**Background**

Field teams who test instruments for planetary missions, and survey rough ground, need a remotely driven, battery-electric four-wheeled rover with masts. It carries their equipment over lava, gravel and turf in rain and dust. A small sheet-metal and machine shop will build 25 a year. It makes no moulds or press tools.

**Goals**

- Carry a 270 kg payload, lashed to a flat deck.
- Reach 15 km/h on firm, level ground.
- Climb a 10° slope fully laden, and stay parked there with the power off.
- Turn about its own centre, fully laden, on gravel.
- Keep all four wheels loaded with any one of them 300 mm above the others.
- Pass over a 250 mm rock midway between the left and right wheels.
- Drive for three hours at 3 km/h, fully laden, on one charge.
- Hold a user's instrument ahead of the front tyres, at least 1.4 m above ground.
- Hold a stereo camera at least 1.3 m up, looking back over the load.
- Let a 100 kg person climb up at the back, with the deck empty, to reach the stereo camera.

**Constraints**

- At most 1,800 mm long, 1,800 mm wide and 2,200 mm high, ready to drive.
- At most 650 kg without payload.
- Sealed to IP65. It needn't float.
- 48 V supply, to suit the teams' chargers.
- Wheels from the teams' stock: 24 × 10-8 tyres, 600 mm across, on 8 inch rims with five holes on a 114.3 mm circle.
- Instrument mount: 38 mm ball. Stereo camera: 1/4-20 socket. Positioning antenna: 5/8-11 socket, with open sky above it. The data radio needs its antenna above the rest.
- A stop button on the rover and a radio stop must each cut the drive and lock the wheels.

## Design

**What the ground asks**

I plan for 570 kg plus the 270 kg payload: 840 kg, or 8.24 kN. Shared evenly, each wheel carries 2.06 kN. Three cases size the rover: the laden climb, the laden turn on the spot, and one wheel 300 mm up.

On a 10° slope with a rolling resistance of 0.08, the pull is 8.24 × (0.174 + 0.079) = 2.1 kN. In a turn on the spot the tyres scrub sideways. At friction 0.6, each side must pull 0.6 × 8.24 × 914 / (2 × 1,154) = 1.96 kN, with the wheelbase and track that I settle on, and 0.33 kN more to roll. The turn therefore sets the peak torque and the climb sets the rated torque.

**Keeping four wheels down**

On a rigid frame, a wheel raised 300 mm leaves another hanging. Four sprung arms would follow the ground, but the deck would sag and tilt with every change of payload. I put the two wheels of each side on a rigid pod that rocks on a cross pivot, and hang a tub between the pods. A differential joins the pods, so the tub takes their mean angle. A 300 mm rise over a 914 mm wheelbase is 19° between the pods, or under 10° each from the tub. Rubber-padded stops allow 20°.

Steered front wheels lose too. At 30° of lock a 600 mm tyre swings 300 × sin 30° = 150 mm inward, where only 22 mm are free beside the pod's wall, and the rover still can't turn about its centre. So it steers by running its sides at different speeds.

**One motor a side**

A motor at each wheel looks simpler. But on broken ground one wheel may have all the grip of its side, so each of the four would need the full side torque. One motor per pod with a chain to each wheel does it with two.

The motor gives 10 N·m rated and 22 N·m peak. A 16:1 planetary reducer at 94 % turns that into 150 and 330 N·m, inside its 450 N·m rating. Sprockets of 18 and 40 teeth bring a side to 334 and 735 N·m. On a 300 mm radius that is 1.11 kN rated and 2.45 kN peak, so two sides give 2.2 kN for the climb. At 5,600 rpm the wheels turn at 157 rpm, or 17.8 km/h.

The reducer sits on the pivot line, so both chains have the same length. If one chain takes everything, it pulls 330 N·m / 45.7 mm = 7.2 kN; a 520 chain breaks at 35 kN. An idler on a swinging arm tensions each chain, set by a jack screw from below.

The chains run in oil in a case that also carries the axles. An 8 mm aluminium wall, a 10 mm band rolled to the outline and welded on, and a 3 mm cover held by 78 M5 screws make a closed box. The wall's seats for reducer and axles are machined after welding, because the weld pulls the wall.

**Axles and pivots**

The payload stands behind the pivots, so each rear wheel carries about 2.6 kN. Skidding at friction 0.6 tilts its hub with 2.6 × 0.6 × 0.3 = 468 N·m, reversed every turn. With the wheel's load, the 42CrMo4 shaft sees (468 + 120) N·m / 6,283 mm³ = 94 MPa at the 40 mm bearing seat. A forged flange isn't worth a die for 100 axles a year, so a 12 mm plate hub is pressed on and welded on both faces. The back weld alone bears 468,000 / (π × 36.5² × 7.1) = 16 MPa.

Each pod hangs on a steel trunnion, 80 mm outside and 55 inside, in two bronze bushes 135 mm apart. When the rover slides sideways, the side's wheel load acts 277 mm outboard of the outer bush and its scrub 510 mm below: 4.12 × 0.277 + 2.47 × 0.51 = 2.4 kN·m. That is about 61 MPa in the tube and 9 MPa on that bush. Two 6 mm plates across the tub, 120 mm apart, hold the bearings. The bore passes four of the pod's leads, which are gripped at its inner end and flex in free air inside the tub.

**Joining the pods**

A bevel gearbox between the trunnions would block that bore and fill the middle of the tub. I use a bar on an upright post at the tub's front, with a link from each end to a pod, 150 mm above the pivot. The payload's centre is 349 mm behind the pivots, so it tips the tub with 923 N·m, and each link pushes with 923 / (2 × 0.151) = 3.1 kN. On the 10° climb, with the load's centre 250 mm above the deck, that grows to about 3.5 kN. A 16 mm steel rod 683 mm between joints buckles at about 14 kN. The 25 mm thick S355 bar bears about 105 MPa at its weakest section.

**Shells, deck and masts**

At 25 a year, sheet that is laser-cut and folded suits the shells: 3 mm 5052 for the pods and 4 mm for the tub, riveted with sealant in the laps.

The load deck is 6 mm plate. Taken as a strip spanning 448 mm under the spread payload, it bears 32 MPa and sags 3 mm; 3 mm sheet would sag 25 mm. The deck is in three pieces, so both ends lift off without taking down the A-frame.

A single mast in the middle would stand in the load's way or need a heavy foot. An A-frame on the tub's rim, held by four wire stays, leaves the rear deck open. It carries the stereo camera, two hazard cameras and two bent-tube arms for the antennas. In front, a post and boom of 40 mm slotted profile hold the instrument ball, and the boom is set by hand and clamped.

**Power and stopping**

Twelve 12 V, 45 Ah sealed lead-acid batteries make three 48 V strings, one in each pod and one in the tub: 6.5 kWh. The stop button and the radio stop sit in series with the main contactor's coil. When either opens, the drives lose their supply and a spring-applied 20 N·m brake closes on each motor. That holds 20 × 35.6 = 711 N·m a side.

**Assembly and service**

The tub is welded and riveted first, and its pivot bearings are screwed in. Each pod is finished on the bench, slid in and kept by a screwed collar. Differential, electronics, decks, A-frame, front mast and stays follow. The pods' batteries come out under hinged lids and the tub's under the rear deck, and chains are reached through a hatch in each leg of the case.

**Check against the brief**

- Payload 270 kg: met at a standstill, even nose up on 10°, centred on the rear deck: 32 MPa in the deck and about 140 in the differential's post, which yield at about 160 and 350. Jolts on rough ground aren't in these sums and must be worked out before release.
- 15 km/h: met by gearing, 17.8, and by power, 0.66 kN × 4.2 m/s = 2.8 kW of 7.2 rated; to be tested laden.
- 10° climb: met on pull for a short climb, 4.9 kN at peak torque against 2.1. The rated 2.2 may not cover chain losses. How long it lasts is to be tested, since the closed pods shed perhaps 300 W each and the controller cuts back when the motor is hot.
- Parked on 10°: met, 4.7 kN of braking against 1.4.
- Turn on gravel: not shown. The sum gives 2.45 kN a side against 2.3, but the friction is a guess and chain losses eat into that thin margin; to be tested laden. If it stalls, drive sprockets of 17 teeth would give 2.6 kN and still 16.8 km/h. On dry rock at friction 0.8 the same sum asks 2.9 kN, so a laden rover may need a wider arc there.
- One wheel 300 mm up: met, 10° of 20°.
- 250 mm rock: met, 324 mm under the differential post's screw, before the tyres sink.
- Three hours: about 3.5 by estimate, using half the charge at 930 W; to be tested.
- Instrument ball: met, 1,550 mm high against 1,400 and 45 mm ahead of the tyres on level ground. With the nose 10° up, it leans back over them. The clamp's grip is to be tested with the instrument.
- Stereo camera: met, about 1,500 mm against 1,300.
- Person at the back: met with the deck empty, about 150 MPa in the 5 mm steel step, or 300 if a jolt doubles it, against 355, and 2.6 kN in a link. The camera is 940 mm above the tread and 490 mm in from the tub's rear, within arm's reach. With the payload on, a link would see 5.7 kN, or about 6.7 parked nose up on 10° with the climber's weight 1 m above the step, so the step is then out of use. Nothing keeps a foot off it, though, so the rover should bear that climber too, and this is missed. If the jolt of a climb doubles the climber's share, a link sees 3.5 + 2 × 3.2 = 9.9 kN. Both links then bend the 35 mm post with 19.8 kN × 85 mm = 1.7 kN·m at its upper bracket, about 400 MPa, and its S355 yields at about 350. The link rods, which buckle at 14 kN, keep a margin of only 1.4, and the bar, at 105 × 9.9 / 3.5 = 297 MPa, only 1.2. Before release, the rod ends, their pins, the rods, the bar, the post, its brackets and the beam behind them must be sized together for that load, within the gap between pod and tub and at the cost of some weight. The model doesn't have these stronger parts.
- Size: met, 1,620 × 1,610 × 1,990 mm of 1,800 × 1,800 × 2,200.
- Mass: about 570 kg of 650, to be weighed.
- IP65: to be tested.
- 48 V supply, wheels and sensor mounts: met.
- Antennas: met for the positioning antenna, with nothing above it. Partly met for the radio: its antenna's top is the highest point, but its lower 360 mm stand below the front mast's top. Its range is to be tested; if that falls short, it needs a shorter radome set higher.
- Stops: met by the circuit.

Some weak spots stay open. The trunnion's root weld is bent both ways as the rover slides left and right, and needs its fatigue life worked out and a fatigue test before release, along with the hub welds. The rear stays slant over the load deck, so a tall load must be narrow; the teams have yet to be asked what shapes they carry. The masts hide part of the horizon from the positioning antenna. The rear battery lids open only 58° and 73°, so the batteries under them slide forward to come out.

design.py (build123d, millimetres) builds the pieces and their assembly, and ends with product, the parts list, where each made piece names the folder of its shop programs. Its other words: bodies: what moves as one, the first standing still; joins: how the copies of a body hold; joints: a tree, each at 0 in the pose drawn; stops: copies that meet at the end of a range; loops: pins that close a linkage; couples: gears, screws, belts and cables; rolls: how it runs on the floor; cables: drawn only; order: each copy with the way it comes from, and how far; show: about six seconds of the product at work; along: threaded on before the wire is fixed; carries: the load of its use; yearly: how many are made in a year; spec: the ratings, loads, sizes and flows of such a product; drives: what moves each axis; tools: tool points with their payload. Part 1 of 5:

FILE: design.py
"""Four-wheeled skid-steer field rover: a tub between two rocking drive pods, a differential bar and two masts."""

import math
from collections import defaultdict

from build123d import *


# The tub's origin is the middle of the pivot line, with the front at -y and the rover's left at +x; assembled, it heads along -x.
# A pod's origin is where that line meets its inner wall, with x outward. The right pod is the left one turned half round.
X, Y, Z = Vector(1, 0, 0), Vector(0, 1, 0), Vector(0, 0, 1)
BOTH = (1, -1)
UP, DOWN = (Align.CENTER, Align.CENTER, Align.MIN), (Align.CENTER, Align.CENTER, Align.MAX)

# Axes
PIVOT_Z, WALL_X = 510, 415
AXLE_Y, AXLE_DROP, TYRE_X = 457, 210, 162
ROCK = 20  # degrees each way
AXLE_SPAN, AXLE_SLOPE = math.hypot(AXLE_Y, AXLE_DROP), math.degrees(math.atan2(AXLE_DROP, AXLE_Y))

# Sheet and fasteners
COVER, SHEET, HULL, TREAD, PLATE, WALL = 2, 3, 4, 5, 6, 8
FOAM, GASKET, NITRILE, OIL_GASKET = 3, 2, 1.5, 1.2  # each sheet as cut, and the gap that it is squeezed into
BEND_R = {COVER: 2, SHEET: 4, HULL: 5, TREAD: 8, PLATE: 9}
FLANGE, RIVET_IN, RIVET_HOLE = 25, 16, 5.2
PITCH = {3: 0.5, 4: 0.7, 5: 0.8, 6: 1, 8: 1.25, 10: 1.5, 12: 1.5, 16: 1.5, 22: 1.5, 40: 1.5}
CLEAR = {3: 3.4, 4: 4.5, 5: 5.5, 6: 6.6, 8: 9, 10: 11, 12: 12.5, 16: 16.5, 22: 22.5}
CLINCH = {4: (5.4, 7.9, 2), 6: (8.7, 11, 4)}  # hole, body, height
STEP_D, STEP_HOLE, SPACER_D = 6.5, 6.8, 12  # stepped screws and spacer rings stop on metal and set the foam's squeeze
SINK = 2.24  # head of ISO 10642 over its thread
LEAD_IN = 0.8
EDGE_BREAK = 0.4  # on cut edges that a hand meets
O_CORD, O_GROOVE, O_DEEP = 2, 2.65, 1.5  # an O-ring on a pilot is squeezed by a quarter

# Pod shell: corners of its side as (y, z)
POD_W = 275
ROOF_END, NOSE_TOP, NOSE_FOOT = (481, 309), (662, 222), (662, 70)
ARCH_TOP, ARCH_KNEE, TONGUE_TOP, TONGUE_FOOT = (450, 145), (253, 75), (128, -113), (128, -242)
POD_TOP = ROOF_END[1]
SHELL_W = POD_W - WALL - SHEET
SHELL_X = WALL + SHELL_W / 2
NOSE_LIP, NOSE_RIVET_Z, NOSE_RIVET_PITCH = 34, 94, 100
KEEL_RIVET_DROP = 7  # in the inner wall two of the keel's rivets stand lower, clear of the case band's weld
SIDE_COVER = [(95, -195), (95, -124), (240, 93), (295, 112), (295, 287)]
SIDE_COVER_SCREWS = [(30, -185), (83, -180), (110, -84), (170, 6), (231, 97), (285, 122), (285, 200), (282, 275), (170, 277), (57, 277)]
COVER_LAP, COVER_CORNER = 20, 12
SIDE_HATCH, SIDE_HATCH_AT, NOSE_HATCH = (150, 108), (-394, 224), (155, 155)
VENT_AT = (466, 273)
DRUM_D, DRUM_TIP_D, DRUM_H, DRUM_EDGE, DRUM_ROOT, DRUM_FLANGE_D, DRUM_PCD, DRUM_RIVETS = 224, 184, 112, 26, 4, 254, 243, 12
LID, LID_X, LID_Y, LID_LAP = (222, 372), 146, 189, 9
LATCH_X, LATCH_Y, LATCH_REACH = 68, 120, 41
LID_PLUG = (-74, 58)
HINGE_L, HINGE_LEAF, HINGE_RIVETS, KNUCKLES = 340, 13, (-150, 0, 150), 13
HINGE_PIN = Vector(-3, 0, GASKET + SHEET - 1.5)
LID_SWING = {"left front": 160, "right front": 160, "left rear": 73, "right rear": 58}  # to the stays, antenna arm and radio; the rear batteries slide forward to come out
STOP_AT, RECEIVER_AT, RECEIVER = (79, 430), (185, 428), (110, 64, 22)
POD_GLANDS, POD_GLAND_Z = (-45, -15, 15, 45), 205
CLIPS, CLIP_Z, CLIP_DROP, CONDUIT_D = (210, 285, 360, 435), 274, 15, 10
FUSE_Y, CARRIER_Y, JUNCTION_Y, WALL_BOX_Z, WALL_BOX = -405, -325, -215, 223, (68, 36, 28)
NOSE_GLANDS, SPARE_SCREWS = [(-24, 8), (0, 38)], (310, 356)

# Chain drive, size 520 to ISO 10190
CHAIN_PITCH, ROLLER_D, CHAIN_INSIDE, CHAIN_PLATE, CHAIN_LINKS = 15.875, 10.16, 6.35, 15, 94
CHAIN_OUTSIDE, CHAIN_CLIP = 17.5, 1.5  # over the pins; the connecting link stands out further, toward the middle of the case
DRIVE_TEETH, AXLE_TEETH, TOOTH_W, TOOTH_RISE, SPROCKET_L = 18, 40, 5.8, 3.5, 35
SEAT_R, SEAT_ANGLE, FLANK_END = 5.2, 66, (4.3, 8.1)
SPROCKET_HUB_D, KEY_HOLE = 68, 20  # the holes let a key through to the axle housing's screws
SPLINES, SPLINE_D, SPLINE_BORE, SPLINE_ROOT, SPLINE_W, SPLINE_PLAY = 6, 34.87, 29.7, 28, 8.6, 0.1  # 1 3/8 inch spline to ISO 500
CLIP_ROOT, CLIP_T, CLIP_GROOVE = 33, 1.5, 1.6  # circlip 35 to DIN 471
CASE_R, BAND, CASE_DEEP, CROTCH_R = 113, 10, 50, 90
PORT_FROM, PORT_R, PORT_LAP = 390, 76, 20
CASE_MID, CHAIN_SHIFT = -CASE_DEEP / 2, CASE_DEEP / 4
SPROCKET_FROM, SPROCKET_TO = CASE_MID - SPROCKET_L / 2, CASE_MID + SPROCKET_L / 2
CASE_PITCHES, CASE_END_PITCHES = 15, 10  # of the cover's screws: along a leg, and round its end
PLUG_X, PLUG_ANGLES, BREATHER_RUN = -20, (-90, 20), 95  # drain, and filler: so high that a leg keeps oil over the cups' lips when a slope has filled the other
IDLER_PIVOT, IDLER_REACH, IDLER_ARM_W, IDLER_ARM_T, IDLER_EYE = (210, -55.4), 80, 36, 25, 20
IDLER_ARM_FROM, JACK_BESIDE, JACK_L = 12, 19, 80  # from the chain's plane; the jack screw's 22 mm of travel take up 14 mm of chain
IDLER_BORE, IDLER_BEARING_D, IDLER_BEARING_W, IDLER_RING_D = 35, 62, 14, 42  # 6007
IDLER_SEAT, IDLER_HUB_D, IDLER_SIDE = IDLER_BEARING_D - 0.02, 72, IDLER_BEARING_W / 2
IDLER_PIN = [(26, -CHAIN_SHIFT, IDLER_ARM_FROM - 0.2), (IDLER_EYE - 0.06, IDLER_ARM_FROM - 0.2, CASE_DEEP - CHAIN_SHIFT)]
IDLER_STUB = [(IDLER_BORE - 0.02, -IDLER_SIDE - 4, IDLER_SIDE), (IDLER_RING_D, IDLER_SIDE, IDLER_ARM_FROM), (IDLER_EYE + 0.05, IDLER_ARM_FROM, IDLER_ARM_FROM + IDLER_ARM_T - 1)]
SEAT_X, PILOT_GROOVE = WALL - 0.5, 2.7  # the wall's faced seats, and the O-ring's groove in each pilot
REDUCER_PILOT, REDUCER_D = 110, 215
REDUCER_RATIO, REDUCER_FLANGE, REDUCER_L, MOTOR_FLANGE, MOTOR_L, BRAKE_L, ENCODER_L = 16, 15, 132, 12, 155, 52, 22
FRAME_SIZE, MOTOR_PCD, BRAKE_PCD, ENCODER_PCD = 142, 165, 122, 70
FAN, FAN_PITCH, FAN_BORE, FAN_AT = (92, 92, 25), 82.5, 88, (-97, 58)  # beside the motor, and out from its flange
CONTROLLER, CONTROLLER_Z = (186, 92, 58), -166
CONTROLLER_POSTS = {"U": (-26, 22), "V": (0, 22), "W": (26, 22), "plus": (60, 28), "minus": (60, 0), "string": (60, -28),
                    "signal": (-60, 28), "brake": (-60, 0), "encoder": (-60, -28), "winding": (0, -22), "fan": (-26, -22)}

# Axles, along the pod's x
BEARING_BORE, BEARING_D, BEARING_T, CONE_W, CUP_W = 40, 80, 19.75, 18, 16  # 30208
BEARING_FROM, BEARING_TO, SEAL_BORE, SEAL_W = WALL, 116, 50, 10
HOUSING_PILOT, HOUSING_PCD, HOUSING_D, HOUSING_FLANGE, HOUSING_END = 96, 126, 150, 16, 129
HUB_AT, HUB_T, HUB_D, HUB_BORE = 153, 12, 150, 44
COLLAR_WELD, SPIGOT_WELD = 10, 6  # legs of the hub's two fillet welds: behind it round the shaft's collar, in front round the spigot
HUB_BOSS_D, HUB_BOSS = 60, 1  # stays under the front weld when the wheel's seat is faced
AXLE_COLLAR_D, AXLE_COLLAR_AT, AXLE_BLEND = 68, HUB_AT - COLLAR_WELD - 3, 5
SPIGOT_D, SPIGOT_END = HUB_BORE + 0.03, HUB_AT + HUB_T + HUB_BOSS + SPIGOT_WELD + 1.5  # H7/p6; it ends inside the rim's centre cap
STUD_PCD, STUD_D, STUD_PITCH, STUD_SEAT = 114.3, 12.7, 1.27, 14  # five 1/2-20 studs on 4.5 inches
NUT_CONE = (7.5, 8.95, 2.5)  # radii and depth of the 60 degree seats that centre the rim
AXLE_END, AXLE_RELIEF = -48, (37.6, 5, 8.15)
AXLE_OUTSIDE = [(SPLINE_D, AXLE_END, SPROCKET_TO), (BEARING_BORE + 0.02, SPROCKET_TO, BEARING_TO), (SEAL_BORE, BEARING_TO, AXLE_COLLAR_AT),
                (AXLE_COLLAR_D, AXLE_COLLAR_AT, HUB_AT), (SPIGOT_D, HUB_AT, SPIGOT_END)]
HOUSING_OUTSIDE = [(HOUSING_PILOT - 0.08, 0, SEAT_X), (HOUSING_D, SEAT_X, WALL + HOUSING_FLANGE), (102, WALL + HOUSING_FLANGE, HOUSING_END)]
HOUSING_BORE = [(BEARING_D - 0.06, 0, BEARING_FROM + BEARING_T), (71, BEARING_FROM + BEARING_T, BEARING_TO - BEARING_T), (BEARING_D - 0.06, BEARING_TO - BEARING_T, HOUSING_END)]

# Wheels: 24 x 10-8 tyres on 8 inch rims, 22 mm clear of the inner wall
TYRE_D, RIB_H, RIBS, CROWN_R, SIDEWALL_R, SHOULDER_ANGLE = 600, 11, 28, 210, 88, 19
RIB_PATH = [(0, 0, 11), (6, 1, 11), (14, 4.2, 11), (26, 8.4, 11), (52, 11.7, 10), (77, 13.5, 6), (97, 14, 2)]  # degrees round the section, degrees of lag, height
SIDEWALL_RINGS = (101, 136)  # degrees round the section
BEAD_D, BEAD_GRIP, BEAD_W, RIM_FLANGE_D, RIM_WELL_D, RIM_DISC = 203, 4.2, 190, 232, 184, 4

# Pod pivots
PILLAR_PCD, PILLAR_ANGLES, PILLAR_AF = 190, (30, 60, 120, 150, 195, 270, 345), 22
TRUNNION_D, TRUNNION_BORE, TRUNNION_MOUTH, END_FLOAT = 80, 55, 56, 0.4
PIVOT_FLANGE_D, PIVOT_FLANGE, PIVOT_HUB_D, PIVOT_HUB, PIVOT_WELD = 218, 11, 116, 24, 8  # the hub turns between the tub's cross plates
CABLE_SLOT, LEAD_PITCH, LEAD_GROOVE, GUIDE_SPAN, GUIDE_FLOOR = 50, 12, 9.4, (36, 106), 1.7
WEEP_W, WEEP_DEEP, WEEP_ANGLE = 6, 3, 250
TRUNNION_AT = -CASE_DEEP - SHEET - PIVOT_FLANGE
BUSH_D, SLEEVE_D, BLOCK_T, BLOCK_PITCH, BLOCK_HALF, BLOCK_SCREW_Z, THRUST_D, THRUST = 90, 100, 30, 135, 60, 46, 100, 6
BLOCK_PLAY = 0.1  # a side, to go in between the welded cross plates, which its screws then draw in
SLEEVE_END = (BLOCK_PITCH + BLOCK_T) / 2
SLEEVE_X = WALL_X + TRUNNION_AT - PIVOT_HUB - 2 * THRUST - SLEEVE_END
SLEEVE_OUTSIDE = [(SLEEVE_D - 0.06, -SLEEVE_END, BLOCK_T - SLEEVE_END), (SLEEVE_D + 6, BLOCK_T - SLEEVE_END, SLEEVE_END - BLOCK_T), (SLEEVE_D - 0.06, SLEEVE_END - BLOCK_T, SLEEVE_END)]
TRUNNION_L = PIVOT_HUB + 2 * SLEEVE_END + 4 * THRUST + END_FLOAT
TRUNNION_OUTSIDE = [(TRUNNION_D - 0.1, -TRUNNION_L, -PIVOT_HUB), (TRUNNION_D + 0.1, -PIVOT_HUB, -PIVOT_WELD)]
TRUNNION_INSIDE = [(TRUNNION_MOUTH, -TRUNNION_L, 10 - TRUNNION_L), (TRUNNION_BORE, 10 - TRUNNION_L, -PIVOT_WELD)]
FLANGE_OUTSIDE = [(PIVOT_HUB_D, -PIVOT_HUB, 0), (PIVOT_FLANGE_D, 0, PIVOT_FLANGE)]
FLANGE_BORE = [(TRUNNION_D + 0.15, -PIVOT_HUB, -PIVOT_WELD), (TRUNNION_D - 4, -PIVOT_WELD, PIVOT_FLANGE)]
THRUST_BORE = [(TRUNNION_D + 0.4, 0, 2.5), (TRUNNION_D + 8, 2.5, THRUST)]  # the recess clears the trunnion's weld
COLLAR_D, COLLAR_T, COLLAR_PCD, COLLAR_GROOVE, MAGNET_R = 110, 12, 67.5, -5.5, 47
COLLAR_OUTSIDE = [(TRUNNION_MOUTH - 0.1, -8, 0), (COLLAR_D, 0, COLLAR_T)]
PIVOT_GLAND, PIVOT_GLAND_L, GLAND_PITCH = 40, 34, 11
SENSOR, SENSOR_X = (50, 20, 20), 113
ROCK_STOP, ROCK_STOP_AT, ROCK_PAD = (160, 225, 32), 352, (160, 17, 6)  # length, leg and reach; along the chain case; its pad
ROCK_STOP_ROWS, STUD_EDGE = [(45, -75), (16, -210)], 15

# Tub
TUB_X, TUB_Y, TUB_FLOOR, TUB_RIM, TUB_TOP = 344, 640, -177, 77, 102
TUB_IN = TUB_X - HULL
TUB_PLAY = 0.7  # a side, for what goes in across the folded hull; sealant or a weld fills it
TUB_FIT = TUB_IN - TUB_PLAY
BEVEL_Z, BEVEL_RUN, FRONT_LIP = 15, 44, 42
HULL_FLANGE, LOW_ROW, HIGH_ROW, RIM_ROW = 34, -155, -5, 92
CLEAT, CLEAT_ROW, FLOOR_RIVET_PITCH, REAR_TOP = 30, 18, 79, 68
LOAD_HOLE, LOAD_ROW, LOAD_PITCH, LOAD_HOLES = 8, 90, 62, {267: 5, -267: 4}  # the rim's holes take a load's bolts or lashings: first hole and count
CAP_LEG, CAP_TOP, CAP_RIVET_PITCH = 30, 90, 94
LEDGE, LEDGE_Y, LEDGE_L, LEDGE_SCREWS, LEDGE_RIVETS = 30, 330, 447, (-160, -53, 53, 160), (-205, -125, 0, 125, 205)
BEARER, WINDOWS = (40, 20), [(0, -5, 180, 110), *[(side * SLEEVE_X, 0, 92, 102) for side in BOTH]]
BEARER_FROM, WINDOW_R, TRIM = BLOCK_HALF + PLATE, 18, (1.5, 5)
SILL = (20, 6)
DECK_X, DECK_FRONT, DECK_REAR, DECK_SCREW_X = 331, -592, 612, 321
DECK_SEAM, SEAM_GAP, SEAM_ROW = 85, 1, 11  # the deck's ends lift off as lids while the A-frame stands
DECK_TOP, LOAD_DECK_TOP = TUB_RIM + GASKET + SHEET, TUB_RIM + GASKET + PLATE
DECK_GLANDS = {"conduit": (-262, -42), "stereo": (-247, -10), "front camera": (-232, -42), "rear camera": (-217, -10), "radio": (-202, -42), "positioning": (215, -10)}
DECK_VENT = (265, 25)
IMU, IMU_AT = (110, 66, 58), (-205, 122)
GUARDS, GUARD_REACH, GUARD_T, GUARD_W = (-205, -125), 70, 12, 26
PANEL_X, SERVICE_Z, ISOLATOR_Z, CHARGE_Z, ISOLATOR_HOLE, ISOLATOR_SCREW = -165, -28, -70, -120, 38, 21
BLANK, BLANK_FRONT, BLANK_REAR = (46, 52), (173, -42), (-179, 19)
STEP_W, STEP_FOOT, STEP_TOP, STEP_REACH, STEP_BOLTS = 260, -129, 46, 155, [(-106, -58), (0, -108), (106, -58)]
STEP_BACKING, STEP_BACKING_Z = (290, 184), -48
ANCHOR_YS, ANCHOR_PITCH, ANCHOR_EYE_Z, ANCHOR_EYE_Y = {1: 568, -1: -508}, 60, 130, 13

# Batteries and electronics
BATTERY, BATTERY_GAP, POST_X, POST_H, PAD = (197, 165, 162), 12.4, 76, 17, 2
GAS_PORT, GAS_OUTLET_D, TUB_GAS_Y = 148, 18, 240  # each battery vents its cells through a port at either end
PAIR_Y = (BATTERY[1] + BATTERY_GAP) / 2
TRAY_Z, TRAY_W, TRAY_LIP, TRAY_TAB = 117, 213, 40, 45
TUB_TRAY_Y, TUB_TRAY_Z, TUB_TRAY_L, TUB_PAIR_X = 290, -160, 360, 110
CLAMP_W, CLAMP_LIP, CLAMP_PLAY, TIE_ROD = 56, 20, 0.8, 190  # the play takes batteries 1.5 mm over size; the rod's sleeve is chosen to fill the gap in a pair
POD_GAS_Z, TUB_GAS_Z = [floor + SHEET + PAD + GAS_PORT for floor in (TRAY_Z, TUB_TRAY_Z)]
SHELF, SHELF_Y, MOUNT_H, MOUNT_IN = (580, 440), -330, 20, 30
SHELF_TOP = TUB_FLOOR + HULL + MOUNT_H + SHEET
UNITS = {"Fuse block": ((170, 60, 40), (-110, 150)), "Minus bar": ((170, 36, 30), (110, 160)), "Contactor": ((90, 60, 70), (-210, 30)), "Drive fuses": ((80, 50, 40), (-96, 40)),
         "Auxiliary fuse": ((64, 30, 30), (-225, -60)), "Converter 12 V": ((110, 70, 36), (-60, -70)), "Converter 24 V": ((110, 70, 36), (-60, -165)),
         "Ethernet switch": ((110, 70, 42), (200, 50)), "Computer": ((220, 160, 76), (130, -105))}  # size, place on the tray
UNIT_PORTS = {"Fuse block": 5, "Minus bar": 6, "Contactor": 4, "Drive fuses": 3, "Auxiliary fuse": 3, "Converter 12 V": 4, "Converter 24 V": 3, "Ethernet switch": 6, "Computer": 6}
UNIT_SCREW_IN, UNIT_THREAD = 10, 10
BOARD, BOARD_AT, BOARD_SCREW_IN, STANDOFF_H = (110, 80, 1.6), (10, 50), 5, 12
BOARD_PLUGS = {"supply": (-33, -31), "coil": (-44, -12), "stop": (-44, 14), "right": (-30, 31), "left": (30, 31), "angle": (44, 14), "computer": (33, -31)}

# Differential
BAR_Y, BAR_Z, BAR = -694, 30, (816, 30, 25)
BAR_BACK, BAR_FLAT, BAR_TAPER, BAR_CHAMFER = 45, 40, 330, 1.5  # the bar deepens behind its post
LINK_X, LEVER, LEVER_AHEAD, LINK_D, BALL_W = 392, 150, 15, 16, 14  # the lever stands square to its sloping link
LINK_SPACER = WALL_X - LINK_X - BALL_W / 2
LINK_Z = BAR_Z + BAR[2] + COVER + LINK_SPACER + BALL_W / 2
LINK_L, ROD_END_REACH = 632, 48
BAR_TOP_SCREWS, BAR_FRONT_SCREWS = (-255, -85, 85, 255), (-340, -170, 40, 170, 340)
SPACER_NECK, SPACER_BORE = 6, 10.2
SPACER_FOOT = LINK_SPACER - SPACER_NECK
SPACER_OUTSIDE = [(26, 0, SPACER_FOOT), (LINK_D, SPACER_FOOT, LINK_SPACER)]
LINK_PLATE = (90, 36)
BEAM, BEAM_SCREW_IN = (75, 20), 15
BRACKET_T, BRACKET_BOLT, BRACKET_FOOT, BRACKET_BOSS, JOURNAL_D, POST_BUSH_D, STUB_D, STUB_IN = 24, 68, 14, 52, 35, 39, 16, 8
JOURNAL_FROM, JOURNAL_TO = LOW_ROW - BRACKET_T / 2 - 2.3, HIGH_ROW + BRACKET_T / 2 + 2
POST_CAP_D, POST_CAP_T, POST_THREAD = 44, 12, 22
POST_OUTSIDE = [(JOURNAL_D - 0.05, JOURNAL_FROM, JOURNAL_TO), (POST_CAP_D, JOURNAL_TO, BAR_Z), (STUB_D - 0.15, BAR_Z, BAR_Z + STUB_IN - 1)]

# A-frame: its origin is the apex; places on a leg count down along it and in from its web
APEX = (0, 70, 982)
LEG_X, LEG_LEAN, LEG_L, LEG_W, LEG_TOP, LEG_FOOT = 76, 19, 815, 90, 42, 72
LEG_SLOTS = [(263, 358, 16), (397, 543, 22), (594, 795, 28)]  # from, to, width
LEG_SCREW_IN, EYE_DOWN, HEAD_DOWN, BRACE_DOWN = 21, 32, 128, (180, 233)
FOOT_BOLTS, FOOT_TAB, FOOT_W, FOOT_SCREWS = (735, 790), 72, 220, (-92, -32, 32, 92)
HEAD_ARCH, BRACE_TOP, BRACE_FOOT, HOOD_Z = -85, -165, -246, -210
CAP_RISE, CAP_OUT, CAP_PAD, CAP_NECK = 50, 98, (44, 124), 70
HOOD, HOOD_WALL, HAZARD = (88, 88, 46), 6, (44, 30, 16)
HOOD_SLOT, HOOD_SLOT_PITCH, LEG_BALL_DOWN = (5, 22), 18, 108
STEREO, STEREO_Y, STEREO_Z = (175, 33, 30), 82, -10
ARM_D, ARM_WALL, ARM_R, ARM_BOLT = 38, 2, 76, 12
ARM_DOWN, ARM_PIVOT, ARM_FOOT, ARM_SCREWS = 610, (36, -24), (108, 166), (28, 70)
LEFT_ARM, RIGHT_ARM = (50, 50, 282, 165, 38), (36, 39, 180, 305, 50)  # degrees off upright, degrees of bend, lengths before and after it, second bolt
ARM_PLUG = [(ARM_D - 2 * ARM_WALL - 0.3, 0, 64)]
ADAPTER_D, ADAPTER_GRIP, ADAPTER_TOP, ANTENNA_STUD, ANTENNA_PITCH = 48, 30, 14, 15.875, 2.309  # 5/8-11 UNC survey stud
ADAPTER_OUTSIDE = [(ADAPTER_D, -ADAPTER_GRIP, ADAPTER_TOP), (ANTENNA_STUD, ADAPTER_TOP, ADAPTER_TOP + 20)]
ADAPTER_BORE, ADAPTER_RELIEF = [(ARM_D + 0.3, -ADAPTER_GRIP, 0)], (12.6, ADAPTER_TOP, ADAPTER_TOP + 5)
OMNI_D, OMNI_L, OMNI_OUT, OMNI_FOOT, OMNI_CLAMPS, OMNI_STUD_Y = 75, 776, 70, -138, (-38, -120), 28
RADIO, SMART_W, SMART_H, SMART_SHIFT, LEAD_OUT = (162, 82, 32), 152, 64, 18, 30
EYE_RISE, TURNBUCKLE, JAW_W = 13, 190, 22

# Front mast: 40 mm profile with 8 mm slots
PROFILE, SLOT_LIP, CORE_D = 40, 4.3, 6.8
SLOT = [(4.1, 20), (4.1, 15.7), (10, 15.7), (10, 13.5), (4.2, 7.7)]
RAIL, RAIL_YS = (2 * DECK_X, 40, 20), (-572, LEDGE_SCREWS[1] - LEDGE_Y)
RAIL_TOP = DECK_TOP + RAIL[2]
BASE_L = RAIL_YS[1] - RAIL_YS[0] + RAIL[1]
MAST_Y, MAST_L, MAST_LEAN, MAST_SCREWS, BASE_SCREWS = -454, 861, 2.5, (32, 68), (-525, -440)
KNUCKLE, BOOM_L, BOOM_DROOP, BALL_AT = 24, 306, 9, 304


def at(point, out, along=None):
    """A place whose z points along out."""
    return Plane(point, x_dir=along, z_dir=out).location


def across(x, y=0, z=0):
    """A place on a pod whose z points outward and whose y points up."""
    return at((x, y, z), X, Y)


def under(places, depth):
    """The far ends of fasteners that pass through so much work, facing away from it."""
    return [place * Pos(0, 0, -depth) * Rot(180, 0, 0) for place in places]


def raised(places, height):
    return [place * Pos(0, 0, height) for place in places]


def on(frame, places):
    return [frame * place for place in places]


def polar(radius, angle):
    return Vector(radius, 0).rotate(Axis.Z, angle)


def circle_of(diameter, count, z=0, start=0):
    return [Pos(polar(diameter / 2, start + 360 * k / count) + Z * z) for k in range(count)]


def corners(size, inset, z=0):
    return [Pos(i * (size[0] / 2 - inset), j * (size[1] / 2 - inset), z) for i in BOTH for j in BOTH]


def unit_screws(size):
    """Tapped holes in the underside of a boxed unit: two in a narrow one, four in a wide one."""
    rows = BOTH if size[1] > 100 else (0,)
    return [at((i * (size[0] / 2 - UNIT_SCREW_IN), j * (size[1] / 2 - UNIT_SCREW_IN), 0), -Z) for i in BOTH for j in rows]


def mirrored(half):
    return [*half, *[(-a, b) for a, b in reversed(half)]]


def along_case(end, run, rise):
    """(y, z) of a point so far along the line from the pivot to an axle, and so far above it."""
    point = Vector(run, rise).rotate(Axis.Z, -AXLE_SLOPE)
    return end * point.X, point.Y


def on_band(end, x, run, side):
    """A place on the top of the chain case, or on its underside."""
    return at((x, *along_case(end, run, side * (CASE_R + BAND))), (0, *along_case(end, 0, side)), (0, *along_case(end, 1, 0)))


def left_of(way):
    return Z.cross(way)


def on_leg(depth, down):
    """(x, z) from the apex of a point on the left leg."""
    point = Vector(-depth, -down).rotate(Axis.Z, LEG_LEAN)
    return LEG_X + point.X, point.Y


def seam_rivets(seams):
    """(y, z) of the rivets along flanged seams."""
    spots = []
    for start, end, _, _, steps in seams:
        way = (Vector(end) - Vector(start)).normalized()
        spots += [tuple(Vector(start) + way * step + left_of(way) * RIVET_IN)[:2] for step in steps]
    return spots


# Folded lines of the pod, metal to the left. A seam: start, end, how far its flange stops short of each, its rivets.
ROOF_LINE = mirrored([NOSE_FOOT, NOSE_TOP, ROOF_END])
ARCH_LINE = [TONGUE_TOP, ARCH_KNEE, ARCH_TOP, (NOSE_FOOT[0] - SHEET, NOSE_FOOT[1] + 1), (NOSE_FOOT[0] - SHEET, NOSE_FOOT[1] + NOSE_LIP)]
KEEL_LINE = mirrored([(TONGUE_TOP[0], TONGUE_TOP[1] - 0.5), TONGUE_FOOT])[::-1]
ROOF_SEAMS = [(*ROOF_LINE[0:2], 38, 25, (48, 117)), (*ROOF_LINE[1:3], 25, 14, (36, 108, 177)), (*ROOF_LINE[2:4], 14, 14, range(40, 2 * ROOF_END[0], 126)),
              (*ROOF_LINE[3:5], 14, 25, (24, 93, 165)), (*ROOF_LINE[4:6], 25, 38, (35, 104))]
ARCH_SEAMS = [(*ARCH_LINE[0:2], 12, 14, (60, 130, 198)), (*ARCH_LINE[1:3], 14, 14, (26, 103, 180)), (*ARCH_LINE[2:4], 14, 52, (24, 92, 160))]
KEEL_SEAMS, INNER_KEEL_SEAMS = [[(*KEEL_LINE[0:2], 12, 34, (26, 80 + drop)), (*KEEL_LINE[1:3], 37, 37, (58, 198)), (*KEEL_LINE[2:4], 34, 12, (48.5 - drop, 102.5))]
                                for drop in (0, KEEL_RIVET_DROP)]
SHELL_RIVETS, INNER_RIVETS = [seam_rivets(ROOF_SEAMS + keel) + mirrored(seam_rivets(ARCH_SEAMS)) for keel in (KEEL_SEAMS, INNER_KEEL_SEAMS)]
NOSE_RIVETS = [at((k * NOSE_RIVET_PITCH, NOSE_FOOT[0], NOSE_RIVET_Z), Y) for k in (-1, 0, 1)]
ARCH_WAY = (Vector(ARCH_TOP) - Vector(ARCH_KNEE)).normalized()
TRAY_END = Vector(ARCH_KNEE[0] + (TRAY_Z - ARCH_KNEE[1] - SHEET / ARCH_WAY.X) * ARCH_WAY.X / ARCH_WAY.Y, TRAY_Z)
TRAY_TAB_PLACE = at((0, TRAY_END.X, TRAY_Z), (0, -ARCH_WAY.Y, ARCH_WAY.X), X)
TRAY_RIVETS = [TRAY_TAB_PLACE * Pos(x, 28, SHEET) for x in (-70, 0, 70)]
HALF_TURNS = [Rot(0, 0, 0), Rot(0, 0, 180)]
SLOPE_MID, SLOPE_OUT = (Vector(NOSE_TOP) + Vector(ROOF_END)) / 2, left_of((Vector(NOSE_TOP) - Vector(ROOF_END)).normalized())
NOSE_HATCHES = [turn * at((0, SLOPE_MID.X, SLOPE_MID.Y), (0, SLOPE_OUT.X, SLOPE_OUT.Y), X) for turn in HALF_TURNS]
LIDS = [Pos(LID_X - SHELL_X, end * LID_Y, POD_TOP) for end in BOTH]
HINGE_X = -LID[0] / 2
ROOF_HINGE_RIVETS = [Pos(HINGE_X - HINGE_LEAF + 1, y, 1) for y in HINGE_RIVETS]
LID_HINGE_RIVETS = [Pos(HINGE_X + HINGE_LEAF + 6, y, GASKET + SHEET + 1) for y in HINGE_RIVETS]
LATCHES = [Pos(LATCH_X, end * LATCH_Y, GASKET + SHEET) for end in BOTH]

# Patterns on the inner wall, as (y, z)
BAND_MID = CASE_R + BAND / 2
CASE_SCREWS = [along_case(end, *spot) for end in BOTH for spot in
               [*[(AXLE_SPAN * k / CASE_PITCHES, side * BAND_MID) for side, first in ((1, 1), (-1, 3)) for k in range(first, CASE_PITCHES + 1)],
                *[tuple(X * AXLE_SPAN + polar(BAND_MID, 180 * k / CASE_END_PITCHES - 90))[:2] for k in range(1, CASE_END_PITCHES)]]]
CROTCH_AT = Vector(0, -(CROTCH_R + CASE_R + BAND) * AXLE_SPAN / AXLE_Y)
CASE_SCREWS += mirrored([tuple(spot)[:2] for spot in (polar(BAND_MID, 74), CROTCH_AT + polar(CROTCH_R + BAND / 2, 81))])
PORT_RUN = AXLE_SPAN - PORT_FROM
PORTS = [Pos(along_case(end, PORT_FROM + PORT_RUN / 2, 0)) * Rot(0, 0, -end * AXLE_SLOPE) for end in BOTH]
PORT_STUDS = [turn * Pos(X * run + polar(PORT_R + PORT_LAP / 2, a)) for turn in HALF_TURNS for run, a in [(0, 90), *[(PORT_RUN / 2, a) for a in range(-90, 91, 45)]]]
IDLER_AT = Vector(IDLER_PIVOT) + X * IDLER_REACH
IDLER_PINS = [along_case(end, *IDLER_PIVOT) for end in BOTH]
JACKS = [on_band(end, CASE_MID + end * (CHAIN_SHIFT - JACK_BESIDE), IDLER_AT.X, -1) for end in BOTH]
PILLARS = [Pos(polar(PILLAR_PCD / 2, angle)) for angle in PILLAR_ANGLES]
AXLES = [(end * AXLE_Y, -AXLE_DROP) for end in BOTH]
SEATS = [((0, 0), REDUCER_PILOT, REDUCER_D + 2), *[(axle, HOUSING_PILOT, HOUSING_D + 2) for axle in AXLES]]  # centre, bore, faced ring
OIL_PLUGS = [at(Vector(PLUG_X, *axle) + way * (CASE_R + BAND), way) for end, axle in zip(BOTH, AXLES)
             for way in [Vector(0, end, 0).rotate(Axis.X, end * angle) for angle in PLUG_ANGLES]]
BREATHERS = [on_band(end, PLUG_X, BREATHER_RUN, 1) for end in BOTH]
FAN_PLACE = at((FAN_AT[0], 0, FAN_AT[1]), -X, Y)
FAN_SCREWS = corners((FAN_PITCH, FAN_PITCH), 0)
CONTROLLER_SCREWS = corners(CONTROLLER, 8, 6)

# Patterns on the tub
TUB_CORNERS = [(side, end) for side in BOTH for end in BOTH]
FLOOR_ROW, CLEAT_FOOT, CLEAT_END = [k * FLOOR_RIVET_PITCH for k in range(-4, 5)], TUB_FLOOR + HULL + CLEAT, TUB_IN - BEND_R[HULL]
FLOOR_SEAM, SIDE_SEAMS = across(0, HULL - TUB_Y, TUB_FLOOR + HULL), [Pos(side * TUB_IN, HULL - TUB_Y) * Rot(0, 0, 45 + 45 * side) for side in BOTH]
# A cleat: from, to, the rivets of each leg, its places
CLEATS = {"Front floor cleat": (-CLEAT_END, CLEAT_END, FLOOR_ROW, [x for x in FLOOR_ROW if abs(x) > FLOOR_RIVET_PITCH], [FLOOR_SEAM]),
          "Rear floor cleat": (-CLEAT_END, CLEAT_END, FLOOR_ROW, FLOOR_ROW, [HALF_TURNS[1] * FLOOR_SEAM]),
          "Front corner cleat": (CLEAT_FOOT, HIGH_ROW - BEAM[1] / 2, *[(-122, -76, -30)] * 2, SIDE_SEAMS),
          "Rear corner cleat": (CLEAT_FOOT, REAR_TOP, *[(-122, -46, 30)] * 2, on(HALF_TURNS[1], SIDE_SEAMS))}
CLEAT_RIVETS = {name: [*[at((CLEAT_ROW, -HULL, z), -Y) for z in first], *[at((-HULL, CLEAT_ROW, z), -X) for z in second]] for name, (_, _, first, second, _) in CLEATS.items()}
END_RIVETS = [place * rivet for name, (*_, places) in CLEATS.items() for place in places for rivet in CLEAT_RIVETS[name]]
REAR_CAP_RIVETS = [at((k * CAP_RIVET_PITCH, TUB_Y + HULL, TUB_RIM - 20), Y) for k in range(-3, 4)]
BEAM_SCREWS = [at((side * TUB_X, HULL - TUB_Y + y, HIGH_ROW), side * X) for side in BOTH for y in (BEAM_SCREW_IN, BEAM[0] - BEAM_SCREW_IN)]
LEDGES = [turn * Pos(TUB_IN, end * LEDGE_Y, TUB_RIM) for turn in HALF_TURNS for end in BOTH]
LEDGE_RIVET_PLACES = [at((HULL, y, -18), X) for y in LEDGE_RIVETS]
LEDGE_SCREW_PLACES = [Pos(DECK_SCREW_X - TUB_IN, y, 0) for y in LEDGE_SCREWS]
FRONT_DECK_SCREWS = [Pos(x, RAIL_YS[0], TUB_RIM) for x in (-DECK_SCREW_X, -120, 120, DECK_SCREW_X)]
REAR_DECK_SCREWS = [Pos(k * DECK_SCREW_X / 2, DECK_REAR - 12, TUB_RIM) for k in range(-2, 3)]
BEARER_SCREWS = [Pos(k * DECK_SCREW_X / 3, DECK_SEAM + row * SEAM_ROW, TUB_RIM) for k in (-3, -1, 1, 3) for row in BOTH]
DECK_SCREWS = [*FRONT_DECK_SCREWS, *REAR_DECK_SCREWS, *[ledge * screw for ledge in LEDGES for screw in LEDGE_SCREW_PLACES], *[turn * screw for turn in HALF_TURNS for screw in BEARER_SCREWS]]
TUB_TRAY_RIVETS = [at((side * TUB_X, y, RIVET_IN + 4), side * X) for side in BOTH for y in (-130, 0, 130)]
BRACKET_BOLTS = [at((side * BRACKET_BOLT, -TUB_Y, z), -Y) for z in (LOW_ROW, HIGH_ROW) for side in BOTH]
GUARD_SCREWS = [at((x, -TUB_Y, z), -Y) for z in (LOW_ROW, HIGH_ROW) for x in GUARDS]
BLANKS = {-1: at((BLANK_FRONT[0], -TUB_Y, BLANK_FRONT[1]), -Y, X), 1: at((BLANK_REAR[0], TUB_Y, BLANK_REAR[1]), Y, X)}
PANEL = {z: at((PANEL_X, -TUB_Y, z), -Y, X) for z in (SERVICE_Z, ISOLATOR_Z, CHARGE_Z)}
ISOLATOR_SCREWS = [Pos(side * ISOLATOR_SCREW, side * ISOLATOR_SCREW) for side in BOTH]
BLOCK_SCREWS = [at((side * BLOCK_HALF, row * BLOCK_SCREW_Z, BLOCK_T / 2), side * X) for side in BOTH for row in BOTH]
MOUNTS = on(Pos(0, SHELF_Y, TUB_FLOOR + HULL), corners(SHELF, MOUNT_IN))
RIM_BOLTS = [at((side * TUB_X, y, RIM_ROW), side * X) for side in BOTH for y in [*[APEX[1] + y for y in FOOT_SCREWS], *[y + end * ANCHOR_PITCH / 2 for y in ANCHOR_YS.values() for end in BOTH]]]
ROCK_STOPS = [turn * Rot(end * side * (ROCK - AXLE_SLOPE), 0, 0) * Pos(TUB_X, end * side * ROCK_STOP_AT, CASE_R + BAND + ROCK_PAD[2]) for side, turn in zip(BOTH, HALF_TURNS) for end in BOTH]
ROCK_STOP_STUDS = [across(PLATE, *spot) for spot in mirrored(ROCK_STOP_ROWS)]
TUB_GAS_OUTLET = at((TUB_IN, TUB_GAS_Y, TUB_GAS_Z), -X)
BAR_SCREWS = [*[Pos(x, 3, BAR[2]) for x in BAR_TOP_SCREWS], *[at((x, -BAR[1] / 2, 10), -Y) for x in BAR_FRONT_SCREWS]]

# Patterns on the A-frame
LEG_PLACES = [turn * Pos(LEG_X, 0, 0) * Rot(0, -LEG_LEAN, 0) for turn in HALF_TURNS]
FOOT_BOLT_PLACES = [at((0, side * 20, -down), X) for side in BOTH for down in FOOT_BOLTS]
CAP_RIVET_PLACES = [at((0, side * 16, -down), X) for side in BOTH for down in (14, 62)]
TIE_MOUNTS, TIE_DEPTH, TIE_PITCH = (450, 650), 12, 9
ARM_SCREW_PLACES = [at((HULL, i * ARM_SCREWS[0], j * ARM_SCREWS[1]), X) for i in BOTH for j in BOTH]
SHELF_BOLTS = [at((side * 16, LEG_W / 2, STEREO_Z - 36), Y) for side in BOTH]
PAD_SCREWS = [Pos(CAP_OUT - 30, end * 48, CAP_RISE) for end in BOTH]
ADAPTER_BOLT = at((0, ADAPTER_D / 2, -ADAPTER_GRIP / 2), Y)
OMNI_STUDS = [at((ARM_D / 2, side * OMNI_STUD_Y, z), -X) for z in OMNI_CLAMPS for side in BOTH]
RADIO_PLACE = at((OMNI_OUT, 0, OMNI_FOOT - 182), X, Z)
FACE_Y = LEG_W / 2 - SHEET
HOOD_PLACE = at((0, FACE_Y, HOOD_Z), Y, -X)


def face_screws(downs):
    """Screws through the rear flanges of both legs."""
    return [at((side * on_leg(LEG_SCREW_IN, down)[0], LEG_W / 2, on_leg(LEG_SCREW_IN, down)[1]), Y, X) for down in downs for side in BOTH]


# ---------------------------------------------------------------- Features


def outline(points, radius=0):
    with BuildSketch() as shape:
        with BuildLine():
            Polyline(*points, close=True)
        make_face()
        if radius:
            fillet(shape.vertices(), radius)
    return shape.sketch


def folded(points, thick, radii=None):
    """Section of a sheet folded along these points, its metal to their left."""
    points = [Vector(point) for point in points]
    ways = [(b - a).normalized() for a, b in zip(points, points[1:])]
    turns = [math.atan2(u.cross(v).Z, u.dot(v)) for u, v in zip(ways, ways[1:])]
    radii = radii or [BEND_R[thick]] * len(turns)
    backs = [0, *[(radius + thick * (turn > 0)) * math.tan(abs(turn) / 2) for turn, radius in zip(turns, radii)], 0]
    with BuildSketch() as section:
        with BuildLine():
            for shift in (0, thick):
                flats = [Line(points[k] + way * backs[k] + left_of(way) * shift, points[k + 1] - way * backs[k + 1] + left_of(way) * shift) for k, way in enumerate(ways)]
                for before, after in zip(flats, flats[1:]):
                    TangentArc(before @ 1, after @ 0, tangent=before % 1)
            for k in (0, -1):
                Line(points[k], points[k] + left_of(ways[k]) * thick)
        make_face()
    return section.sketch


def slab(sketch, plane, start, end, mode=Mode.ADD):
    """Extrudes a sketch between two distances from a plane."""
    extrude(plane.offset(start) * sketch, end - start, dir=plane.z_dir, mode=mode)


def flange(start, end, out, toward, depth=FLANGE, thick=SHEET):
    """Folds a flange from the edge start-end, which faces out, with a relief at each end."""
    start, end = Vector(start), Vector(end)
    plane = Plane((start + end) / 2, x_dir=out, z_dir=out.cross(toward))
    half, root = (end - start).length / 2, BEND_R[thick] + 1.5 * thick
    slab(outline([(-root, 0), (root, 0), (root, thick), (-root, thick)]), plane, -half - thick, half + thick, Mode.SUBTRACT)
    slab(folded([(-root, 0), (0, 0), (0, depth)], thick), plane, -half, half)


def holes(places, diameter, depth):
    with Locations(*places):
        Cylinder(diameter / 2, depth, align=DOWN, mode=Mode.SUBTRACT)


def drilled(places, diameter, depth):
    holes(places, diameter, depth)
    with Locations(*under(places, depth)):
        Cone(diameter / 2, 0, 0.3 * diameter, align=UP, mode=Mode.SUBTRACT)


def tapped(places, size, depth):
    """Blind threads, drilled three pitches deeper."""
    holes(places, size, depth)
    drilled(places, round(size - PITCH[size] + 0.01, 1), depth + 3 * PITCH[size])


def countersunk(places, size, depth):
    with Locations(*places):
        CounterSinkHole(CLEAR[size] / 2, SINK * size / 2, depth, 90)


def disc(diameter, start, end, mode=Mode.ADD):
    with Locations((0, 0, start)):
        Cylinder(diameter / 2, end - start, align=UP, mode=mode)


def block(xs, ys, zs, mode=Mode.ADD):
    with Locations((sum(xs) / 2, sum(ys) / 2, sum(zs) / 2)):
        Box(*[abs(b - a) for a, b in (xs, ys, zs)], mode=mode)


def hexagon(flats, start, end, mode=Mode.ADD):
    slab(outline([polar(flats / math.sqrt(3), 60 * k) for k in range(6)]), Plane.XY, start, end, mode)


def stepped(steps, inside=False):
    """(radius, z) along steps of (diameter, from, to), with a lead-in on each outer corner."""
    sign, points = -1 if inside else 1, []
    for k, (diameter, start, end) in enumerate(steps):
        r, eased = diameter / 2, diameter / 2 - sign * LEAD_IN
        proud = [not 0 <= n < len(steps) or sign * (diameter - steps[n][0]) > 2 * LEAD_IN for n in (k - 1, k + 1)]
        points += [(eased, start), (r, start + LEAD_IN)] if proud[0] else [(r, start)]
        points += [(r, end - LEAD_IN), (eased, end)] if proud[1] else [(r, end)]
    return points


def turned(outside, bore=None):
    """Revolves a stepped outside round a stepped bore, or a plain one given by its diameter."""
    start, end = outside[0][1], outside[-1][2]
    bore = [(bore, start, end)] if isinstance(bore, (int, float)) else bore
    inside = stepped(bore, True) if bore else [(0, start), (0, end)]
    revolve(Plane.XZ * outline(stepped(outside) + inside[::-1]), Axis.Z)


def groove(root, start, end, outside):
    revolve(Plane.XZ * outline([(root / 2, start), (outside / 2, start), (outside / 2, end), (root / 2, end)]), Axis.Z, mode=Mode.SUBTRACT)


def o_groove(bore, start):
    """Root, from and to of the O-ring's groove in the pilot for this bore."""
    return bore - 2 * O_DEEP, start, start + O_GROOVE


def spline_floor():
    """The floor of one gap, with x along the shaft; the cutter runs out beyond the shoulder."""
    with BuildSketch() as shape:
        SlotCenterPoint((AXLE_END, 0), (SPROCKET_TO, 0), (SPLINE_ROOT - 2 * SPLINE_W) * math.tan(math.pi / SPLINES))
    return shape.sketch


def sprocket_seat():
    """Spline and circlip groove of a shaft in the chain case."""
    for k in range(SPLINES):
        floor = Plane(Rot(0, 0, 360 * k / SPLINES) * at(Y * SPLINE_ROOT / 2, Y, Z))
        extrude(floor * spline_floor(), SPLINE_ROOT / 2, dir=floor.z_dir, taper=-180 / SPLINES, mode=Mode.SUBTRACT)
    groove(CLIP_ROOT, SPROCKET_FROM - CLIP_GROOVE, SPROCKET_FROM, SPLINE_D + 1)


def spline_bore():
    with BuildSketch() as shape:
        Circle(SPLINE_BORE / 2)
        with PolarLocations(0, SPLINES // 2):
            Rectangle(SPLINE_D + SPLINE_PLAY, SPLINE_W + SPLINE_PLAY)
    return shape.sketch


def panel(size, inset=0):
    with BuildSketch() as shape:
        RectangleRounded(size[0] - 2 * inset, size[1] - 2 * inset, max(COVER_CORNER - inset, 4))
    return shape.sketch

# ---------------------------------------------------------------- Pod shell


def case_outline(radius):
    """The chain case: two legs from the pivot to the axles"""
    with BuildSketch() as shape:
        for y, z in AXLES:
            SlotCenterPoint((y / 2, z / 2), (y, z), 2 * radius)
        crotch = shape.vertices().filter_by(lambda corner: abs(corner.X) < 1).sort_by(Axis.Y)[0]
        fillet(crotch, CROTCH_R + CASE_R + BAND - radius)
    return shape.sketch


def side_cover_outline(inset=0):
    with BuildSketch() as shape:
        add(outline(mirrored(SIDE_COVER)))
        if inset:
            offset(amount=-inset, kind=Kind.INTERSECTION)
        fillet(shape.vertices(), COVER_CORNER)
    return shape.sketch


def shell_strip(line, seams, inner_seams=None):
    """A strip between the pod's two walls, with a riveted flange on each side of each facet."""
    slab(folded(line, SHEET), Plane.YZ, -SHELL_W / 2, SHELL_W / 2)
    for start, end, short_start, short_end, _ in seams:
        start, end = Vector(0, *start), Vector(0, *end)
        way = (end - start).normalized()
        for side in BOTH:
            edge = X * (side * SHELL_W / 2)
            flange(edge + start + way * short_start, edge + end - way * short_end, X * side, X.cross(way))
    for x, rows in ((SHELL_W / 2, seams), (0, inner_seams or seams)):
        holes([across(x, *spot) for spot in seam_rivets(rows)], RIVET_HOLE, SHELL_W / 2)


def inner_wall_plate(stock=0):
    """The wall as it is cut, with so much left in the diameter of each seat."""
    edge = CASE_R + BAND + 9
    rim = [along_case(1, AXLE_SPAN / 2, -edge), AXLES[0], along_case(1, AXLE_SPAN + 40, edge - 12)]
    with BuildPart() as wall:
        with BuildSketch():
            add(outline(mirrored([(rim[0][0], TONGUE_FOOT[1]), *rim[1:], NOSE_FOOT, NOSE_TOP, ROOF_END])))
            add(case_outline(edge))
        extrude(amount=WALL)
        face = Pos(0, 0, WALL)
        holes([face * Pos(spot) for spot in INNER_RIVETS], RIVET_HOLE, WALL)
        for centre, bore, _ in SEATS:
            holes([face * Pos(centre)], bore - stock, WALL)
        holes(on(face, [*PILLARS, *[Pos(spot) for spot in IDLER_PINS], *[Pos(end * LEVER_AHEAD, LEVER) for end in BOTH]]), CLEAR[10], WALL)
        for axle in AXLES:
            holes(on(face * Pos(axle), circle_of(HOUSING_PCD, 6)), CLEAR[10], WALL)
        for y in (CARRIER_Y, JUNCTION_Y):
            holes(on(Pos(y, WALL_BOX_Z), unit_screws(WALL_BOX)), CLEAR[6], WALL)
        holes([face * Pos(0, POD_GAS_Z)], 12, WALL)
        holes([face * Pos(y, POD_GLAND_Z) for y in POD_GLANDS], 16, WALL)
        holes(on(face, [*on(Pos(0, CONTROLLER_Z), corners(CONTROLLER, 8)), *[Pos(y, CLIP_Z) for y in CLIPS], *[Pos(y, WALL_BOX_Z) for y in SPARE_SCREWS]]), 5, WALL)
    return wall.part


def make_inner_wall():
    """The seats of reducer and axles are faced and bored once the band is welded on"""
    with BuildPart() as wall:
        add(inner_wall_plate())
        for centre, bore, ring in SEATS:
            holes([Pos(*centre, WALL)], ring, WALL - SEAT_X)
            with Locations((*centre, SEAT_X)):
                Cone(bore / 2, bore / 2 + LEAD_IN, LEAD_IN, align=DOWN, mode=Mode.SUBTRACT)
    return wall.part


def case_band_strip(stock=0):
    """The band as it is rolled, with so much left on the edge that takes the cover."""
    with BuildPart() as band:
        with BuildSketch(Plane.XY.offset(-stock)):
            add(case_outline(CASE_R + BAND))
            add(case_outline(CASE_R), mode=Mode.SUBTRACT)
            with Locations(along_case(1, AXLE_SPAN * 7 / 16, -BAND_MID)):
                Rectangle(1, 2 * BAND, rotation=-AXLE_SLOPE, mode=Mode.SUBTRACT)  # root gap of the butt weld
        extrude(amount=CASE_DEEP + stock)
    return band.part


BAND_TAPS = {size: on(across(-CASE_DEEP).inverse(), places) for size, places in ((10, JACKS), (16, OIL_PLUGS + BREATHERS))}


def make_case_band():
    with BuildPart() as band:
        add(case_band_strip())
        tapped([at(spot, -Z) for spot in CASE_SCREWS], 5, 14)
        for size, places in BAND_TAPS.items():
            holes(raised(places, 1), size, BAND + 2)
    return band.part


def make_case_cover():
    """Closes the case into a box beam; a port in each leg opens on chain, idler and axle"""
    with BuildPart() as cover:
        with BuildSketch():
            add(case_outline(CASE_R + BAND))
            with Locations(*CASE_SCREWS):
                Circle(CLEAR[5] / 2, mode=Mode.SUBTRACT)
            with Locations(*PILLARS, *IDLER_PINS):
                Circle(CLEAR[10] / 2, mode=Mode.SUBTRACT)
            with Locations(*PORTS):
                SlotCenterToCenter(PORT_RUN, 2 * PORT_R, mode=Mode.SUBTRACT)
                with Locations(*PORT_STUDS):
                    Circle(5 / 2, mode=Mode.SUBTRACT)
        extrude(amount=SHEET)
    return cover.part


def port_plate(thick, open_middle=False):
    with BuildPart() as plate:
        with BuildSketch():
            SlotCenterToCenter(PORT_RUN, 2 * (PORT_R + PORT_LAP))
            if open_middle:
                SlotCenterToCenter(PORT_RUN, 2 * PORT_R, mode=Mode.SUBTRACT)
            with Locations(*PORT_STUDS):
                Circle(CLEAR[5] / 2, mode=Mode.SUBTRACT)
        extrude(amount=thick)
    return plate.part


def make_chain_hatch():
    return port_plate(SHEET)


def make_chain_hatch_gasket():
    return port_plate(NITRILE, True)


def make_fuse_carrier():
    """Holds the string fuse out beyond the batteries, facing the side hatch"""
    with BuildPart() as carrier:
        with BuildSketch(), Locations(((FUSE_Y + CARRIER_Y) / 2, 0)):
            RectangleRounded(CARRIER_Y - FUSE_Y + WALL_BOX[0] + 4, WALL_BOX[1], 4)
        extrude(amount=WALL)
        holes(on(Pos(CARRIER_Y, 0), unit_screws(WALL_BOX)), 6, WALL)
        countersunk(on(Pos(FUSE_Y, 0), unit_screws(WALL_BOX)), 6, WALL)
    return carrier.part


def make_outer_wall():
    with BuildPart() as wall:
        with BuildSketch():
            add(outline(mirrored([TONGUE_FOOT, TONGUE_TOP, ARCH_KNEE, ARCH_TOP, NOSE_FOOT, NOSE_TOP, ROOF_END]), BEND_R[SHEET] + SHEET))
            add(side_cover_outline(COVER_LAP), mode=Mode.SUBTRACT)
            with Locations(SIDE_HATCH_AT):
                add(panel(SIDE_HATCH, COVER_LAP), mode=Mode.SUBTRACT)
            with Locations(*SHELL_RIVETS):
                Circle(RIVET_HOLE / 2, mode=Mode.SUBTRACT)
            with Locations(*mirrored(SIDE_COVER_SCREWS), *on(Pos(SIDE_HATCH_AT), corners(SIDE_HATCH, COVER_LAP / 2))):
                Circle(CLINCH[4][0] / 2, mode=Mode.SUBTRACT)
            with Locations(VENT_AT):
                Circle(CLEAR[12] / 2, mode=Mode.SUBTRACT)
        extrude(amount=SHEET)
    return wall.part


def make_left_roof():
    with BuildPart() as roof:
        shell_strip(ROOF_LINE, ROOF_SEAMS)
        for turn, hatch, lid in zip(HALF_TURNS, NOSE_HATCHES, LIDS):
            holes(on(turn, NOSE_RIVETS), RIVET_HOLE, SHEET)
            slab(panel(NOSE_HATCH, COVER_LAP), Plane(hatch), -SHEET, 0, Mode.SUBTRACT)
            holes(on(hatch, corners(NOSE_HATCH, COVER_LAP / 2)), CLINCH[4][0], SHEET)
            slab(panel(LID, LID_LAP), Plane(lid), -SHEET, 0, Mode.SUBTRACT)
            holes(on(lid, ROOF_HINGE_RIVETS), 3.2, SHEET + 1)
    return roof.part


def make_right_roof():
    """The right roof also carries the stop button and the radio stop."""
    top = Pos(-SHELL_X, 0, POD_TOP)
    with BuildPart() as roof:
        add(make_left_roof())
        holes([top * Pos(STOP_AT)], CLEAR[22], SHEET)
        holes([top * Pos(RECEIVER_AT)], CLEAR[12], SHEET)
        holes(under(on(top * Pos(RECEIVER_AT), unit_screws(RECEIVER)), 0), CLEAR[5], SHEET)
    return roof.part


def make_wheel_arch():
    with BuildPart() as arch:
        shell_strip(ARCH_LINE, ARCH_SEAMS)
        holes(NOSE_RIVETS + TRAY_RIVETS, RIVET_HOLE, 3 * SHEET)
    return arch.part


def make_keel():
    with BuildPart() as keel:
        shell_strip(KEEL_LINE, KEEL_SEAMS, INNER_KEEL_SEAMS)
    return keel.part


def make_side_cover():
    with BuildPart() as cover:
        with BuildSketch():
            add(side_cover_outline())
            Circle(DRUM_D / 2 + DRUM_ROOT, mode=Mode.SUBTRACT)
            with Locations(*mirrored(SIDE_COVER_SCREWS)):
                Circle(STEP_HOLE / 2, mode=Mode.SUBTRACT)
            with PolarLocations(DRUM_PCD / 2, DRUM_RIVETS):
                Circle(1.6, mode=Mode.SUBTRACT)
        extrude(amount=COVER)
    return cover.part


def make_side_gasket():
    with BuildPart() as gasket:
        with BuildSketch():
            add(side_cover_outline())
            add(side_cover_outline(COVER_LAP), mode=Mode.SUBTRACT)
            with Locations(*mirrored(SIDE_COVER_SCREWS)):
                Circle(STEP_HOLE / 2, mode=Mode.SUBTRACT)
        extrude(amount=FOAM)
    return gasket.part


DRUM_LINE = [(DRUM_FLANGE_D / 2, 0), (DRUM_D / 2, 0), (DRUM_TIP_D / 2, DRUM_H), (0, DRUM_H)]


def make_drum():
    """Spun cover over brake and encoder; its flange lies behind the side cover."""
    with BuildPart() as drum:
        revolve(Plane.XZ * folded(DRUM_LINE, COVER, [DRUM_ROOT, DRUM_EDGE]), Axis.Z)
        holes(circle_of(DRUM_PCD, DRUM_RIVETS), 3.2, COVER)
    return drum.part


def hatch_plate(size, thick, open_middle=False):
    with BuildPart() as plate:
        with BuildSketch():
            add(panel(size))
            if open_middle:
                add(panel(size, COVER_LAP), mode=Mode.SUBTRACT)
            with Locations(*corners(size, COVER_LAP / 2)):
                Circle(STEP_HOLE / 2, mode=Mode.SUBTRACT)
        extrude(amount=thick)
    return plate.part


def make_side_hatch():
    return hatch_plate(SIDE_HATCH, COVER)


def make_side_hatch_gasket():
    return hatch_plate(SIDE_HATCH, FOAM, True)


def make_nose_hatch():
    return hatch_plate(NOSE_HATCH, COVER)


def make_nose_gasket():
    return hatch_plate(NOSE_HATCH, FOAM, True)


def make_gland_hatch():
    with BuildPart() as hatch:
        add(make_nose_hatch())
        holes([Pos(*spot, COVER) for spot in NOSE_GLANDS], CLEAR[16], COVER)
    return hatch.part


def make_battery_lid():
    with BuildPart() as lid:
        slab(panel(LID), Plane.XY, GASKET, GASKET + SHEET)
        holes(LATCHES, CLEAR[16], SHEET)
        holes(LID_HINGE_RIVETS, 3.2, SHEET + 1)
    return lid.part


def make_plugged_lid():
    with BuildPart() as lid:
        add(make_battery_lid())
        holes([Pos(*LID_PLUG, GASKET + SHEET)], CLEAR[16], SHEET)
    return lid.part


def make_lid_gasket():
    with BuildPart() as gasket:
        with BuildSketch():
            add(panel(LID))
            add(panel(LID, LID_LAP), mode=Mode.SUBTRACT)
        extrude(amount=FOAM)
    return gasket.part


def make_pod_tray():
    """Carries a battery string from arch to arch"""
    tab, shift = TRAY_END + ARCH_WAY * TRAY_TAB, LID_X - SHELL_X
    with BuildPart() as tray:
        slab(folded(mirrored([(tab.X, tab.Y), (TRAY_END.X, TRAY_Z)])[::-1], SHEET), Plane.YZ, shift - TRAY_W / 2, shift + TRAY_W / 2)
        for side in BOTH:
            flange(*[(shift + side * TRAY_W / 2, end * (TRAY_END.X - 14), TRAY_Z) for end in BOTH], X * side, Z, TRAY_LIP)
        holes([turn * rivet for turn in HALF_TURNS for rivet in TRAY_RIVETS], RIVET_HOLE, 2 * SHEET)
        holes([Pos(shift, end * LID_Y, TRAY_Z + SHEET) for end in BOTH], CLINCH[6][0], SHEET)
    return tray.part
